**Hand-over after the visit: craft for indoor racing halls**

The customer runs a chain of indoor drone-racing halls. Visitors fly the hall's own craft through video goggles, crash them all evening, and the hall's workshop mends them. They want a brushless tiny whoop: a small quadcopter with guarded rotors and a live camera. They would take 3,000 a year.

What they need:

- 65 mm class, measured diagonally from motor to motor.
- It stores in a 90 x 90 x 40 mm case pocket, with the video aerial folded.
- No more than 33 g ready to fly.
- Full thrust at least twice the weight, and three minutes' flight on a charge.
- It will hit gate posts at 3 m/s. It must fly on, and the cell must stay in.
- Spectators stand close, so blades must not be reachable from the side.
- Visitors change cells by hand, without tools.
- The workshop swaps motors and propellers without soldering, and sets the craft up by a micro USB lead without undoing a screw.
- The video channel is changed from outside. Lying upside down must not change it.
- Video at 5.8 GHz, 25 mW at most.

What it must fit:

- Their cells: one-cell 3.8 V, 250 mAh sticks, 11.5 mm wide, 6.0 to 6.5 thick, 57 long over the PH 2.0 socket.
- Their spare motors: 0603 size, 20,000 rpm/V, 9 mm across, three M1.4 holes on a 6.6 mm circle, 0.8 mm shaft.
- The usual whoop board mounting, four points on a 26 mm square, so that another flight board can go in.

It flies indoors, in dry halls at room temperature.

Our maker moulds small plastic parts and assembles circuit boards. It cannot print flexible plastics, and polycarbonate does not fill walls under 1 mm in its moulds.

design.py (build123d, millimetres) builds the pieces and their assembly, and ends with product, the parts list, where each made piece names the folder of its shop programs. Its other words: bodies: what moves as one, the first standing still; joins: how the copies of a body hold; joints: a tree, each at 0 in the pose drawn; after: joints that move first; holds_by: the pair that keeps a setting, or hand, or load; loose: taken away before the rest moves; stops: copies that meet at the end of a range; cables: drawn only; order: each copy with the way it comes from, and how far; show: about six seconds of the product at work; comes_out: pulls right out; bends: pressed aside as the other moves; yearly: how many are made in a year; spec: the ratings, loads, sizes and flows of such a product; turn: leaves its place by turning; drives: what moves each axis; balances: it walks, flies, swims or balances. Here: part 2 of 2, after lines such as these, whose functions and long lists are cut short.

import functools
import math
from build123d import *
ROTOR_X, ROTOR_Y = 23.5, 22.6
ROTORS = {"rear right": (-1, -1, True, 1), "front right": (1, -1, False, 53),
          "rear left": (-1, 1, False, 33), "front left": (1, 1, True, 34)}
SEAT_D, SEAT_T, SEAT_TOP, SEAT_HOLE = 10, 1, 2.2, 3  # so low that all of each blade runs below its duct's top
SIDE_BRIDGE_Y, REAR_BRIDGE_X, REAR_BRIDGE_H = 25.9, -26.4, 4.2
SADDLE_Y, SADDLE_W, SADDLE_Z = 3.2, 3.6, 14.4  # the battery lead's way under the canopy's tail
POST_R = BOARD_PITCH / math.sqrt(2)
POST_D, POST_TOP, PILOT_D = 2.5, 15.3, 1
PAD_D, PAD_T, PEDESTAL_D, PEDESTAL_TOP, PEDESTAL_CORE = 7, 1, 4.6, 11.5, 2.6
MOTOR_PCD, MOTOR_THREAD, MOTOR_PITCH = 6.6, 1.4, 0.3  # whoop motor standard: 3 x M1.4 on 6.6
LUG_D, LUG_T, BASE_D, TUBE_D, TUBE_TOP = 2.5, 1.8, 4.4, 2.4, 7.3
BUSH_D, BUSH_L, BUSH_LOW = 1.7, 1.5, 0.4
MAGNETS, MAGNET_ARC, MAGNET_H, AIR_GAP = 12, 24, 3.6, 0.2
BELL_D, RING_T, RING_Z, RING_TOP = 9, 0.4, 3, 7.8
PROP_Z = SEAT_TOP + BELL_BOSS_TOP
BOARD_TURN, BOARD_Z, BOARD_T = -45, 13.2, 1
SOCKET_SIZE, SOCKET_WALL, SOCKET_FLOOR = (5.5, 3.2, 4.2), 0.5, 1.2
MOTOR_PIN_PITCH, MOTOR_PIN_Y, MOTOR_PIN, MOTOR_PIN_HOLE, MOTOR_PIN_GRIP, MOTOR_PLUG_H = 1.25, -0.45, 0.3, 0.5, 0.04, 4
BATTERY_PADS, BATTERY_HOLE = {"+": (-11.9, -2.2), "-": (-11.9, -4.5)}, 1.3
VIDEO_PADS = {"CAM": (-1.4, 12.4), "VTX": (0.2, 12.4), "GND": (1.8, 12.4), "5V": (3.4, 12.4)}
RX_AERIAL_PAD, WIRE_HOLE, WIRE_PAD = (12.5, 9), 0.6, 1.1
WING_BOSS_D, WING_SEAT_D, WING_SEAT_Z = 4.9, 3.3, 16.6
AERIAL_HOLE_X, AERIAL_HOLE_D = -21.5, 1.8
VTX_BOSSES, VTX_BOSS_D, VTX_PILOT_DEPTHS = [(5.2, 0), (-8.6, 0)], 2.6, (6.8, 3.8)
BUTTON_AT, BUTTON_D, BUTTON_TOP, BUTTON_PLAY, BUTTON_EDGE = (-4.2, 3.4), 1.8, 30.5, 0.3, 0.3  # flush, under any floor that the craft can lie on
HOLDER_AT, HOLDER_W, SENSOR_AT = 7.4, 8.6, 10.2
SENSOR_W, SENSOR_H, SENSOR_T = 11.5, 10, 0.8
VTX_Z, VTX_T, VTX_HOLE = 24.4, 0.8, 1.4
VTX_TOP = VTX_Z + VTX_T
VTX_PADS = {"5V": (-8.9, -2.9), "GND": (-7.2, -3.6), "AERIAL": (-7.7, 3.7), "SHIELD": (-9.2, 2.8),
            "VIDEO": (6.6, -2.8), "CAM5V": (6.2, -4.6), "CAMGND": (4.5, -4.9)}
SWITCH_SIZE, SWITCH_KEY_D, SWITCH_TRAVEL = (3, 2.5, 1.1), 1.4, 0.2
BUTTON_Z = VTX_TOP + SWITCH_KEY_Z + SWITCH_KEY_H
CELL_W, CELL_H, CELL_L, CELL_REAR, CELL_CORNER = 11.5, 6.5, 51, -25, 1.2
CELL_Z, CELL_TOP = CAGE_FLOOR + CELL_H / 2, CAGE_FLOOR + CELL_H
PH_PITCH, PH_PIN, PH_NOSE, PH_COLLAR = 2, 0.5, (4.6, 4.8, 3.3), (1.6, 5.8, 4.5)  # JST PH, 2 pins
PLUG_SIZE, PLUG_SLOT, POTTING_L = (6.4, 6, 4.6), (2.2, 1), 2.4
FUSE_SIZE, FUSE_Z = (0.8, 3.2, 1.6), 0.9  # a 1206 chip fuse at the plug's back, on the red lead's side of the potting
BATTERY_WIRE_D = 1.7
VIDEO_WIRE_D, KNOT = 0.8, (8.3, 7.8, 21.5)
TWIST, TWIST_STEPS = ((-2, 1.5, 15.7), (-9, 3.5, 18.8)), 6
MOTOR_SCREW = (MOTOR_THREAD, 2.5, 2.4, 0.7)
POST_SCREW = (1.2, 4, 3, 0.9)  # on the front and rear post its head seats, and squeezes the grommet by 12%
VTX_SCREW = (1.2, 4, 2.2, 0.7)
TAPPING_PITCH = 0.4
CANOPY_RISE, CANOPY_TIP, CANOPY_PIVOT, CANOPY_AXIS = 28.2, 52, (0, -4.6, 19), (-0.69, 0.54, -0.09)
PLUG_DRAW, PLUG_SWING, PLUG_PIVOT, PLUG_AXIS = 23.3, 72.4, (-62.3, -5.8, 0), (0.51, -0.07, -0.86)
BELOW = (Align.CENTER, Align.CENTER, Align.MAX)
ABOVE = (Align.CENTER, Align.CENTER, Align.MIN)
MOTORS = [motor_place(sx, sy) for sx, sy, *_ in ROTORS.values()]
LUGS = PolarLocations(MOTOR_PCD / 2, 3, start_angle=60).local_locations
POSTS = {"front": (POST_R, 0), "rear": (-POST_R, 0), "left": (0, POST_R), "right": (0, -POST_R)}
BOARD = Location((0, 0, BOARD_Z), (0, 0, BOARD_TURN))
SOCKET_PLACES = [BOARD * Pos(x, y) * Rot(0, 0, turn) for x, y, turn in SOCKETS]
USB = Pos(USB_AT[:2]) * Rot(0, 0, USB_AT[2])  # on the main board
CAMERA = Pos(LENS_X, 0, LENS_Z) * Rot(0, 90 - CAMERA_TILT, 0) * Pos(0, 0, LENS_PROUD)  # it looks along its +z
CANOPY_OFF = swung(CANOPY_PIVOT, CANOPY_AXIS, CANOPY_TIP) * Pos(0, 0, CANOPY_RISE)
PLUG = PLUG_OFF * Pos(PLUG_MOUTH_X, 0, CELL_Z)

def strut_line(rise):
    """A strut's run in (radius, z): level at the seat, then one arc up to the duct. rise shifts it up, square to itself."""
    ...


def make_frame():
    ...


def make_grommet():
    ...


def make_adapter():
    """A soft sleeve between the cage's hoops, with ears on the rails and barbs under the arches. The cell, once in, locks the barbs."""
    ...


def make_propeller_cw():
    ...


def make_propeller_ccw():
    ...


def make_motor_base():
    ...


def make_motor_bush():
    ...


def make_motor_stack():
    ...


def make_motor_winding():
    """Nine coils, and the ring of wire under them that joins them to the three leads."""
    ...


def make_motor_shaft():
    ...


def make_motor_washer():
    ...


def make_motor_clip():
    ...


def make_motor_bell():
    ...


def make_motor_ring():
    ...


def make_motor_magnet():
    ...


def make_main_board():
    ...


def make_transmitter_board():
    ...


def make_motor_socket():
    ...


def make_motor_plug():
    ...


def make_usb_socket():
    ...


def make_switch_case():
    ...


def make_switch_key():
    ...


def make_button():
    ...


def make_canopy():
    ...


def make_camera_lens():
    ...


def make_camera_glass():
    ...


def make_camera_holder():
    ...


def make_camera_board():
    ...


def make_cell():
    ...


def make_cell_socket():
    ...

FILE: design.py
def make_battery_plug():
    behind = (Align.MAX, Align.CENTER, Align.CENTER)
    with BuildPart() as plug:
        Box(*PLUG_SIZE, align=behind)
        Box(PH_NOSE[0], PH_NOSE[1] + 0.1, PH_NOSE[2] + 0.1, align=behind, mode=Mode.SUBTRACT)
        Box(*PLUG_SLOT, PLUG_SIZE[2], align=(Align.MAX, Align.CENTER, Align.MIN), mode=Mode.SUBTRACT)
        with Locations((-1.2, 0, 0)), GridLocations(0, PH_PITCH, 1, 2):
            Box(PH_NOSE[0], PH_PIN, PH_PIN, align=behind)
    return plug.part


def make_plug_fuse():
    with BuildPart() as fuse:
        with Locations((-PLUG_SIZE[0], 0, FUSE_Z)):
            Box(*FUSE_SIZE, align=(Align.MAX, Align.CENTER, Align.CENTER))
    return fuse.part


def make_plug_potting():
    with BuildPart() as potting:
        with Locations((-PLUG_SIZE[0], 0, 0)):
            Box(POTTING_L, *PLUG_SIZE[1:], align=(Align.MAX, Align.CENTER, Align.CENTER))
        fillet([e for e in potting.edges() if e.center().X < -PLUG_SIZE[0] - 0.1], 1.8)
        add(make_plug_fuse(), mode=Mode.SUBTRACT)
    return potting.part


def make_screw(thread, length, head, high):
    with BuildPart() as screw:
        Cylinder(head / 2, high, align=ABOVE)
        fillet(screw.edges().group_by(Axis.Z)[-1], 0.6 * high)
        with BuildSketch(Plane.XZ):
            Polygon((-0.65 * thread, high), (-0.2, 0.15), (0.2, 0.15), (0.65 * thread, high), align=None)
        slot = extrude(amount=0.16, both=True, mode=Mode.SUBTRACT)
        add(slot.rotate(Axis.Z, 90), mode=Mode.SUBTRACT)
        Cylinder(thread / 2, length, align=BELOW)
        chamfer(screw.edges().group_by(Axis.Z)[0], 0.2)
    return screw.part


if __name__ == "__main__":
    base, bush, stack, winding = make_motor_base(), make_motor_bush(), make_motor_stack(), make_motor_winding()
    shaft, bell, ring, magnet = make_motor_shaft(), make_motor_bell(), make_motor_ring(), make_motor_magnet()
    washer, clip, grommet = make_motor_washer(), make_motor_clip(), make_grommet()
    socket, plug = make_motor_socket(), make_motor_plug()
    motor_screw, post_screw, vtx_screw = make_screw(*MOTOR_SCREW), make_screw(*POST_SCREW), make_screw(*VTX_SCREW)
    cw, ccw = make_propeller_cw(), make_propeller_ccw()
    hubs = [(Location((sx * ROTOR_X, sy * ROTOR_Y, PROP_Z), (0, 0, angle)), clockwise) for sx, sy, clockwise, angle in ROTORS.values()]
    assembly = Compound(children=[
        Location() * make_frame(),  # Frame-1
        Location() * make_adapter(),  # Battery adapter-1
        *[m * base for m in MOTORS],  # Motor base
        *[m * Pos(0, 0, z) * bush for m in MOTORS for z in (BUSH_LOW, TUBE_TOP - BUSH_L)],  # Motor bush
        *[m * stack for m in MOTORS],  # Motor stator stack
        *[m * winding for m in MOTORS],  # Motor winding
        *[m * shaft for m in MOTORS],  # Motor shaft
        *[m * bell for m in MOTORS],  # Motor bell top
        *[m * ring for m in MOTORS],  # Motor rotor ring
        *[m * Rot(0, 0, k * 360 / MAGNETS) * magnet for m in MOTORS for k in range(MAGNETS)],  # Motor magnet
        *[m * washer for m in MOTORS],  # Motor washer
        *[m * clip for m in MOTORS],  # Motor clip
        *[m * lug * Pos(0, 0, -SEAT_T) * Rot(180, 0, 0) * motor_screw for m in MOTORS for lug in LUGS],  # Motor screw
        *[hub * cw for hub, clockwise in hubs if clockwise],  # Propeller CW
        *[hub * ccw for hub, clockwise in hubs if not clockwise],  # Propeller CCW
        BOARD * make_main_board(),  # Main board-1
        *[place * socket for place in SOCKET_PLACES],  # Motor socket
        *[place * plug for place in SOCKET_PLACES],  # Motor plug
        BOARD * USB * make_usb_socket(),  # USB socket-1
        *[Pos(*at, PEDESTAL_TOP) * grommet for at in POSTS.values()],  # Grommet
        *[Pos(*POSTS[end], POST_TOP) * post_screw for end in ("front", "rear")],  # Board screw
        Pos(CELL_REAR, 0, CELL_Z) * make_cell(),  # Cell-1
        Pos(CELL_REAR, 0, CELL_Z) * make_cell_socket(),  # Cell socket-1
        PLUG * make_battery_plug(),  # Battery plug-1
        PLUG * make_plug_potting(),  # Plug potting-1
        PLUG * make_plug_fuse(),  # Plug fuse-1
        CANOPY_OFF * make_canopy(),  # Canopy-1
        *[CANOPY_OFF * Pos(*POSTS[side], WING_SEAT_Z) * post_screw for side in ("left", "right")],  # Canopy screw
        CANOPY_OFF * CAMERA * make_camera_lens(),  # Camera lens-1
        CANOPY_OFF * CAMERA * make_camera_glass(),  # Camera glass-1
        CANOPY_OFF * CAMERA * make_camera_holder(),  # Camera holder-1
        CANOPY_OFF * CAMERA * make_camera_board(),  # Camera board-1
        CANOPY_OFF * Pos(0, 0, VTX_Z) * make_transmitter_board(),  # Transmitter board-1
        *[CANOPY_OFF * Pos(*at, VTX_Z) * Rot(180, 0, 0) * vtx_screw for at in VTX_BOSSES],  # Transmitter screw
        CANOPY_OFF * Pos(*BUTTON_AT, VTX_TOP) * make_switch_case(),  # Switch case-1
        CANOPY_OFF * Pos(*BUTTON_AT, VTX_TOP) * make_switch_key(),  # Switch key-1
        CANOPY_OFF * Pos(*BUTTON_AT, BUTTON_Z) * make_button(),  # Button-1
    ])


def drawn(place, point):
    return tuple((place * Pos(point)).position)


def heading(place, way):
    return tuple(Vector(drawn(place, way)) - place.position)


def on_board(at, way=(0, 0, 1), above=0.3):
    return ["frame", drawn(BOARD, (*at, BOARD_T + above)), heading(BOARD, way)]


def in_canopy(point, way):
    return ["canopy", drawn(CANOPY_OFF, point), heading(CANOPY_OFF, way)]


def under_transmitter(pad, way=(0, 0, 1)):
    return in_canopy((*VTX_PADS[pad], VTX_Z - 0.1), way)


def behind_camera(y, up, way=1):
    return in_canopy(drawn(CAMERA, (-up, y, -SENSOR_AT - SENSOR_T - 0.1)), heading(CAMERA, (0, 0, way)))


def along(points):
    """The way of a wire at each point between its ends."""
    return [tuple((Vector(b) - Vector(a)).normalized()) for a, b in zip(points, points[2:])]


def battery_wire(pad, side, finish, by_post, behind):
    """From its hole in the main board past the rear post, through the saddle under the canopy's tail, and down to the plug."""
    saddle = (REAR_BRIDGE_X + 1.5, SADDLE_Y + side * BATTERY_WIRE_D / 2, SADDLE_Z + BATTERY_WIRE_D / 2 + 0.1)
    return {"d": BATTERY_WIRE_D, "finish": finish, "through": [
        on_board(BATTERY_PADS[pad], (-0.5, -0.5, 0.7), 0.1), ["frame", by_post, (-1, -0.15, 0)], ["frame", saddle, (-1, -0.05, 0)], ["frame", behind, (-1, -0.6, 0)],
        ["plug", drawn(PLUG, (-PLUG_SIZE[0] - POTTING_L / 2, PLUG_SIZE[1] / 2 - 0.3, side * 0.9)), heading(PLUG, (0, -1, 0))]]}


def supply_wire(pad, side, finish):
    """One of the twisted pair from the main board to the transmitter."""
    start, end = Vector(TWIST[0]), Vector(TWIST[1])
    across = Plane(start, z_dir=end - start)
    points = [start + (end - start) * k / TWIST_STEPS + (across.x_dir * math.cos(k * math.pi / 2) + across.y_dir * math.sin(k * math.pi / 2)) * side * VIDEO_WIRE_D * 0.6
              for k in range(-1, TWIST_STEPS + 2)]
    return {"d": VIDEO_WIRE_D, "finish": finish, "through": [
        on_board(VIDEO_PADS[pad]), ["frame", (KNOT[0] + 0.9 + side * 0.4, KNOT[1] - 0.9, KNOT[2]), (0, 0.2, 1)],
        *[in_canopy(tuple(point), way) for point, way in zip(points[1:], along(points))], under_transmitter(pad)]}


def video_wire(pad, side, *rest):
    return {"d": VIDEO_WIRE_D, "finish": "#d8a81c rubber", "through": [
        on_board(VIDEO_PADS[pad]), ["frame", (KNOT[0] - 0.7 + side * 0.4, *KNOT[1:]), (0.1, 0, 1)], in_canopy((4, 0.5, 15.7 - side * 0.45), (0.8, -0.1, 0.7)), *rest]}


def motor_lead(motor, socket, k, side):
    """One of a motor's three wires: out along the inner strut, once round it, and up into the plug."""
    (r0, z0), _, (r1, z1) = strut_line(0)
    radius = ((r1 - r0) ** 2 + (z1 - z0) ** 2) / (2 * (z1 - z0))

    def by_strut(run, across, above):
        a = run / radius
        return drawn(motor, (r0 + (radius - above) * math.sin(a), side * across, z0 - SEAT_TOP + radius - (radius - above) * math.cos(a)))

    slip = 0.85 * k
    pin = MOTOR_PIN_PITCH * k
    points = [drawn(motor, (2.3, 0.65 * k, RING_Z - 0.5)), drawn(motor, (4.6, 0.65 * k, 2.1)), by_strut(3.6 + slip, -2.4, 0.3), by_strut(5.2 + slip, 0, -1.7),
              by_strut(6.8 + slip, 2.4, 0), by_strut(8.4 + slip, 0, 1.7), by_strut(10 + slip, -2.6, -0.6),
              drawn(socket, (pin, 1.9, -SOCKET_FLOOR - MOTOR_PLUG_H - 2.9)), drawn(socket, (pin, MOTOR_PIN_Y, -SOCKET_FLOOR - MOTOR_PLUG_H + 0.1))]
    ways = [heading(motor, (1, 0, -0.1)), *along(points), (0, 0, 1)]
    return {"d": 0.55, "finish": "black rubber", "through": [["frame", p, w] for p, w in zip(points, ways)]}


def copies(name, count):
    return [f"{name}-{k + 1}" for k in range(count)]


def nth(name, motor, each=1):
    return [f"{name}-{motor * each + k + 1}" for k in range(each)]


def thread(size, pitch):
    return [{"male": True, "d": size[0], "pitch": pitch, "from": [0, 0, 0], "to": [0, 0, -size[1]]}]


def motor_part(material, finish, grams, **more):
    return {"bought": "brushless outrunner motor 0603, 20000 KV, 1S, 3 A, shaft 0.8", "material": material, "finish": finish, "grams": grams, **more}


def camera_part(material, finish, grams):
    return {"bought": "micro video camera 600 TVL, 5 V 0.4 W", "material": material, "finish": finish, "grams": grams}


PROPELLERS = ["Propeller CW-1", "Propeller CCW-1", "Propeller CCW-2", "Propeller CW-2"]
STATORS = [[*nth("Motor base", k), *nth("Motor bush", k, 2), *nth("Motor stator stack", k), *nth("Motor winding", k)] for k in range(4)]
BELLS = [[*nth("Motor shaft", k), *nth("Motor bell top", k), *nth("Motor rotor ring", k), *nth("Motor magnet", k, MAGNETS),
          *nth("Motor washer", k), *nth("Motor clip", k)] for k in range(4)]
CAMERA_PARTS = ["Camera lens-1", "Camera glass-1", "Camera holder-1", "Camera board-1"]
CANOPY_UP = heading(CANOPY_OFF, (0, 0, 1))
CANOPY_DOWN = heading(CANOPY_OFF, (0, 0, -1))
LEVEL = {"canopy.turn": -CANOPY_TIP}  # the canopy hangs level over its posts, clear of the front left duct
UNSCREW = 7 * 360  # the canopy's screws are then out of the posts, and lie in the wings' holes
SCREWS_OUT = {f"{side} screw.{way}": value for side in ("left", "right") for way, value in (("turn", UNSCREW), ("slide", UNSCREW / 360 * TAPPING_PITCH))}
SWITCH = "tactile switch 3 x 2.5, surface mount, 1.6 N"
CELL = "lithium polymer stick cell 1S HV, 3.8 V, 250 mAh, 40C, PH 2.0 socket"
BATTERY_PLUG = "battery plug JST PH 2.0, solid pins, angled, potted over a 12 A chip fuse 1206"


def spin(turns):
    return {name: 360 * turns * (-1 if clockwise else 1) for name, (_, _, clockwise, _) in ROTORS.items()}


product = {
    "name": "65 mm brushless whoop quadcopter",
    "yearly": 3000,
    "pieces": {
        "Frame": {"folder": "frame", "material": "PP", "finish": "#3f83cf plastic"},
        "Canopy": {"folder": "canopy", "material": "PP", "finish": "white plastic"},
        "Propeller CW": {"folder": "propeller_cw", "material": "PA6", "finish": "#ff8c14 plastic"},  # nylon, as the shop's PC fills no wall under 1 mm
        "Propeller CCW": {"folder": "propeller_ccw", "material": "PA6", "finish": "#ff8c14 plastic"},
        "Grommet": {"folder": "grommet", "material": "silicone", "finish": "black rubber"},
        "Battery adapter": {"folder": "battery_adapter", "material": "TPU", "finish": "black rubber"},  # moulded, as the shop prints no TPU
        "Button": {"folder": "button", "material": "acetal (POM)", "finish": "white plastic"},
        "Main board": {"folder": "main_board", "material": "FR4", "finish": "#d5301c plastic"},
        "Transmitter board": {"folder": "transmitter_board", "material": "FR4", "finish": "black plastic"},
        "Motor base": motor_part("aluminium 7075-T6", "#c8201c paint", 0.17, threads=[
            {"male": False, "d": MOTOR_THREAD, "pitch": MOTOR_PITCH, "from": drawn(lug, (0, 0, 0)), "to": drawn(lug, (0, 0, LUG_T))} for lug in LUGS]),
        "Motor bush": motor_part("sintered bronze", "bronze", 0.02),
        "Motor stator stack": motor_part("electrical steel M270-35A", "#55603c paint", 0.28),
        "Motor winding": motor_part("copper", "copper", 0.18),
        "Motor shaft": motor_part("stainless steel 420", "stainless steel", 0.06),
        "Motor bell top": motor_part("aluminium 7075-T6", "#c8201c paint", 0.15),
        "Motor rotor ring": motor_part("mild steel S235", "blackened steel", 0.4),
        "Motor magnet": motor_part("neodymium", "nickel", 0.04),
        "Motor washer": motor_part("brass C260", "brass", 0.003),
        "Motor clip": motor_part("spring steel", "blackened steel", 0.002),
        "Motor socket": {"bought": "socket Molex PicoBlade 53047-0310, 1.25 mm, 3 pins, upright, through-hole", "material": "PA6", "finish": "white plastic", "grams": 0.08},
        "Motor plug": {"bought": "plug Molex PicoBlade 51021-0300, 1.25 mm, 3 pins, keyed", "material": "PA6", "finish": "#ece6d6 plastic", "grams": 0.06},
        "USB socket": {"bought": "USB micro B socket, upright, through-hole, with two shell legs", "material": "stainless steel 304", "finish": "stainless steel", "grams": 0.25},
        "Camera lens": camera_part("PC", "black plastic", 0.45),
        "Camera glass": camera_part("glass", "#10141c plastic", 0.15),
        "Camera holder": camera_part("PC", "black plastic", 0.15),
        "Camera board": camera_part("FR4", "#1d2a22 paint", 0.45),
        "Switch case": {"bought": SWITCH, "material": "PA6", "finish": "stainless steel", "grams": 0.02},
        "Switch key": {"bought": SWITCH, "material": "PA6", "finish": "black plastic", "grams": 0.002},
        "Cell": {"bought": CELL, "material": "lithium polymer", "finish": "#2e2f33 plastic", "grams": 6.6},
        "Cell socket": {"bought": CELL, "material": "PA6", "finish": "#2e2f33 plastic", "grams": 0.2},
        "Battery plug": {"bought": BATTERY_PLUG, "material": "PA6", "finish": "white plastic", "grams": 0.17},
        "Plug potting": {"bought": BATTERY_PLUG, "material": "hot-melt", "finish": "#b9ad98 plastic", "grams": 0.05},
        "Plug fuse": {"bought": BATTERY_PLUG, "material": "FR4", "finish": "white plastic", "grams": 0.02},
        "Motor screw": {"bought": "pan head screw M1.4 x 2.5, cross recess, with locking patch", "material": "steel", "finish": "blackened steel", "grams": 0.05,
                        "threads": thread(MOTOR_SCREW, MOTOR_PITCH)},
        **{name: {"bought": f"self-tapping screw {size[0]} x {size[1]}, cross recess, head {size[2]}", "material": "steel", "finish": "blackened steel",
                  "grams": grams, "threads": thread(size, -TAPPING_PITCH)}
           for name, size, grams in (("Board screw", POST_SCREW, 0.07), ("Canopy screw", POST_SCREW, 0.07), ("Transmitter screw", VTX_SCREW, 0.05))},
    },
    "bodies": {
        "frame": ["Frame-1"],
        **{f"{name} rotor": [*BELLS[k], PROPELLERS[k]] for k, name in enumerate(ROTORS)},
        "left screw": ["Canopy screw-1"],
        "right screw": ["Canopy screw-2"],
        "canopy": ["Canopy-1", *CAMERA_PARTS, "Transmitter board-1", *copies("Transmitter screw", 2), "Switch case-1"],
        "button": ["Switch key-1", "Button-1"],
        "cell": ["Cell-1", "Cell socket-1"],
        "plug": ["Battery plug-1", "Plug potting-1", "Plug fuse-1"],
    },
    "joins": [
        *[[PROPELLERS[k], f"Motor shaft-{k + 1}", "press"] for k in range(4)],
        *[[name, "Main board-1", "solder"] for name in (*copies("Motor socket", 4), "USB socket-1")],
        *[[f"Motor plug-{k}", f"Motor socket-{k}", "press"] for k in (1, 2, 3, 4)],
        *[[name, "Frame-1", "press"] for name in copies("Grommet", 4)],
        *[[name, "Main board-1", "snap"] for name in copies("Grommet", 4)],  # each goes into its fork from the side
        ["Battery adapter-1", "Frame-1", "snap"],
        ["Cell socket-1", "Cell-1", "solder"],  # on the cell's two tabs
        ["Camera board-1", "Canopy-1", "snap"],
        ["Camera lens-1", "Canopy-1", "snap"],
        ["Switch case-1", "Transmitter board-1", "solder"],
    ],
    "joints": [
        *[{"name": name, "type": "hinge", "on": "frame", "moves": f"{name} rotor", "at": tuple(place.position), "axis": [0, 0, 1],
           **({"after": LEVEL} if name == "front left" else {})}
          for name, place in zip(ROTORS, MOTORS)],
        {"name": "canopy", "type": "turn-slide", "on": "frame", "moves": "canopy", "at": CANOPY_PIVOT, "axis": [0, 0, 1], "about": CANOPY_AXIS,
         "range": {"slide": [-CANOPY_RISE, 30], "turn": [-CANOPY_TIP, 0]}, "loose": True,
         "after": {**LEVEL, **SCREWS_OUT}},
        # While the canopy is off, these screws only lie in its clearance holes; they clamp it by their threads in the frame's side posts
        *[{"name": f"{side} screw", "type": "turn-slide", "on": "canopy", "moves": f"{side} screw", "at": drawn(CANOPY_OFF, (*POSTS[side], WING_SEAT_Z)),
           "axis": CANOPY_UP, "range": {"slide": [0, POST_SCREW[1] + 1], "turn": [0, UNSCREW]}, "loose": True} for side in ("left", "right")],
        {"name": "cell", "type": "slide", "on": "frame", "moves": "cell", "at": (0, 0, CELL_Z), "axis": [1, 0, 0],
         "range": [CELL_REAR - 3, CELL_L + CELL_REAR], "comes_out": True, "after": {"plug.slide": 0, "plug.turn": 0}, "holds_by": ["Battery adapter-1", "Cell-1"]},
        # The plug hangs free on its lead; pushed home, its pins hold it in the cell's socket
        {"name": "plug", "type": "turn-slide", "on": "frame", "moves": "plug", "at": PLUG_PIVOT, "axis": [1, 0, 0], "about": PLUG_AXIS,
         "range": {"slide": [0, PLUG_DRAW], "turn": [-PLUG_SWING, 0]}, "loose": True, "after": {"plug.turn": -PLUG_SWING}},
        # The button only rests on the switch's key, which springs back to 0; above that it has its play alone
        {"name": "button", "type": "slide", "on": "canopy", "moves": "button", "at": drawn(CANOPY_OFF, (*BUTTON_AT, BUTTON_Z)), "axis": CANOPY_UP,
         "range": [-SWITCH_TRAVEL, BUTTON_PLAY], "holds_by": ["Switch key-1", "Switch case-1"]},
    ],
    "bends": [["Battery adapter-1", "Cell-1"]],
    "stops": [{"joint": "button", "at": -SWITCH_TRAVEL, "between": ["Switch key-1", "Switch case-1"]},
              {"joint": "button", "at": BUTTON_PLAY, "between": ["Button-1", "Canopy-1"]}],
    # Direct drive: 0.48 mN m an ampere, 1.3 A for a flight and 2.5 A at full throttle; 76,000 rpm free at 3.8 V.
    "drives": [{"joint": name, "by": [f"Motor base-{k + 1}", f"Motor bell top-{k + 1}"], "rated": 0.0006, "peak": 0.0012, "speed": 76000 * 6}
               for k, name in enumerate(ROTORS)],
    "balances": True,
    # Cell rail: 3.8 V (4.35 full), 10.6 A at full throttle, by the PH 2.0 plug and two 24 AWG wires, over a 2 mOhm shunt.
    # A 12 A fuse in the plug guards the red wire.
    # As on craft of its class there is no cut-off or charger: the plug isolates, the display warns of a low cell, and the cell is charged outside.
    # USB only sets up the board, from below with the cell out; a diode keeps its 5 V from the cell.
    # 5 V rail: step-up converter on the main board, 0.3 A used; camera and transmitter by the twisted pair.
    # 3.3 V rails: a regulator on each board, 0.15 A; processor, gyro, receiver, display chip and the drivers' controllers, and the transmitter's chips.
    # Motors: each by three wires and a keyed plug from its own driver (a controller and three half bridges), 2.5 A at most;
    # the driver reads the rotor's angle from the back EMF. The radio's arming switch and its failsafe stop all four.
    # The craft's own plugs run over their catalogue's steady current (PH 2 A, motor plugs 1 A), for flights of three minutes;
    # the flight board limits how long high current lasts.
    # Gyro, cell voltage and current: on the main board. Camera: one yellow wire to the display chip, one on to the transmitter.
    "cables": [
        *[motor_lead(motor, socket, k, sx * sy) for motor, socket, (sx, sy, *_) in zip(MOTORS, SOCKET_PLACES, ROTORS.values()) for k in (-1, 0, 1)],
        battery_wire("+", 1, "#e2452d rubber", (-18, 4.9, 15.8), (-35, 1.9, 17.2)),
        battery_wire("-", -1, "black rubber", (-18, 3.1, 16.4), (-35, 0.2, 16)),
        video_wire("CAM", -1, behind_camera(-2, -2)),
        video_wire("VTX", 1, in_canopy((8.3, -1.5, 19), (0, -0.3, 1)), under_transmitter("VIDEO")),
        supply_wire("GND", -1, "black rubber"),
        supply_wire("5V", 1, "#e2452d rubber"),
        {"d": 0.7, "finish": "#e2452d rubber", "through": [under_transmitter("CAM5V", (0, 0, -1)), in_canopy((1.5, -3, 19), (0, 0.5, -1)), behind_camera(0, -3.5)]},
        {"d": 0.7, "finish": "black rubber", "through": [under_transmitter("CAMGND", (0, 0, -1)), in_canopy((0.5, -2, 19), (0, 0.5, -1)), behind_camera(2, -3.5)]},
        {"d": 1.2, "finish": "black rubber", "through": [
            under_transmitter("AERIAL", (-0.5, -0.2, -1)), in_canopy((-17, 0.3, 18.2), (-1, -0.1, -0.1)), in_canopy((AERIAL_HOLE_X, 0, 21.6), (-0.15, 0, 1)),
            in_canopy((-37, 0, 37), (-1, 0, 0.5))]},
        {"d": 0.9, "finish": "#3a3a3c rubber", "through": [
            on_board(RX_AERIAL_PAD, (1, 0.3, 0), 0.5), ["frame", (18.6, -3.6, 14.8), (1, 0, -0.2)], ["frame", (23, -3.3, 12.3), (1, 0, -0.4)],
            ["frame", (30, -5, 11), (1, -0.5, 0)], ["frame", (39.5, -13, 11), (0.5, -1, 0)]]},
    ],
    # The wires are soldered to the boards and the camera before these go in, and have no steps of their own
    "order": [
        {"put": ["Frame-1"]},
        *[step for k in range(4) for step in ({"put": STATORS[k] + BELLS[k], "from": [0, 0, 1], "travel": 20},
                                              {"put": nth("Motor screw", k, 3), "from": [0, 0, -1], "travel": 6})],
        {"put": ["Battery adapter-1"], "from": [0, 0, 1], "travel": 20},
        {"group": "board", "steps": [
            {"put": ["Main board-1"]},
            {"put": [*copies("Motor socket", 4), "USB socket-1"], "from": [0, 0, -1], "travel": 8},
            *[{"put": [name], "from": [x / POST_R, y / POST_R, 0], "travel": 6} for name, (x, y) in zip(copies("Grommet", 4), POSTS.values())]]},
        {"put": ["@board"], "from": [0, 0, 1], "travel": 15},
        {"put": copies("Board screw", 2), "from": [0, 0, 1], "travel": 8},
        {"put": copies("Motor plug", 4), "from": [0, 0, -1], "travel": 14},
        {"put": PROPELLERS, "from": [0, 0, 1], "travel": 12},  # with a finger under the motor's shaft, as the struts bear only 5 N
        {"put": ["Cell-1", "Cell socket-1"], "from": [-1, 0, 0], "travel": 70},
        {"put": ["Battery plug-1", "Plug potting-1", "Plug fuse-1"], "from": [0, 0, 1], "travel": 20},
        {"group": "transmitter", "steps": [
            {"put": ["Transmitter board-1"]},
            {"put": ["Switch case-1", "Switch key-1"], "from": CANOPY_UP, "travel": 5}]},
        {"group": "canopy", "steps": [
            {"put": ["Canopy-1"]},
            {"put": CAMERA_PARTS, "path": [heading(CANOPY_OFF * CAMERA, (0, 0, -2.2)), heading(CANOPY_OFF, (0, 0, -18))]},
            {"put": ["Button-1"], "from": CANOPY_DOWN, "travel": 18},
            {"put": ["@transmitter"], "from": CANOPY_DOWN, "travel": 15},
            {"put": copies("Transmitter screw", 2), "from": CANOPY_DOWN, "travel": 15}]},
        {"put": ["@canopy"], "from": [0, 0, 1], "travel": 30},
        {"put": copies("Canopy screw", 2), "from": CANOPY_UP, "travel": 8},
    ],
    "show": [
        {"move": {"canopy.turn": -CANOPY_TIP, "plug.turn": -PLUG_SWING}, "seconds": 0.8},
        {"move": SCREWS_OUT, "seconds": 0.2},
        {"move": {"canopy.slide": -CANOPY_RISE}, "seconds": 0.6},
        {"move": {**dict.fromkeys(SCREWS_OUT, 0), "plug.slide": PLUG_DRAW}, "seconds": 0.6},
        {"move": spin(1), "seconds": 1},
        {"move": spin(7), "seconds": 3, "steady": True},
    ],
    "spec": {"grams": 28, "volts": 3.8, "run_hours": 0.05},
}
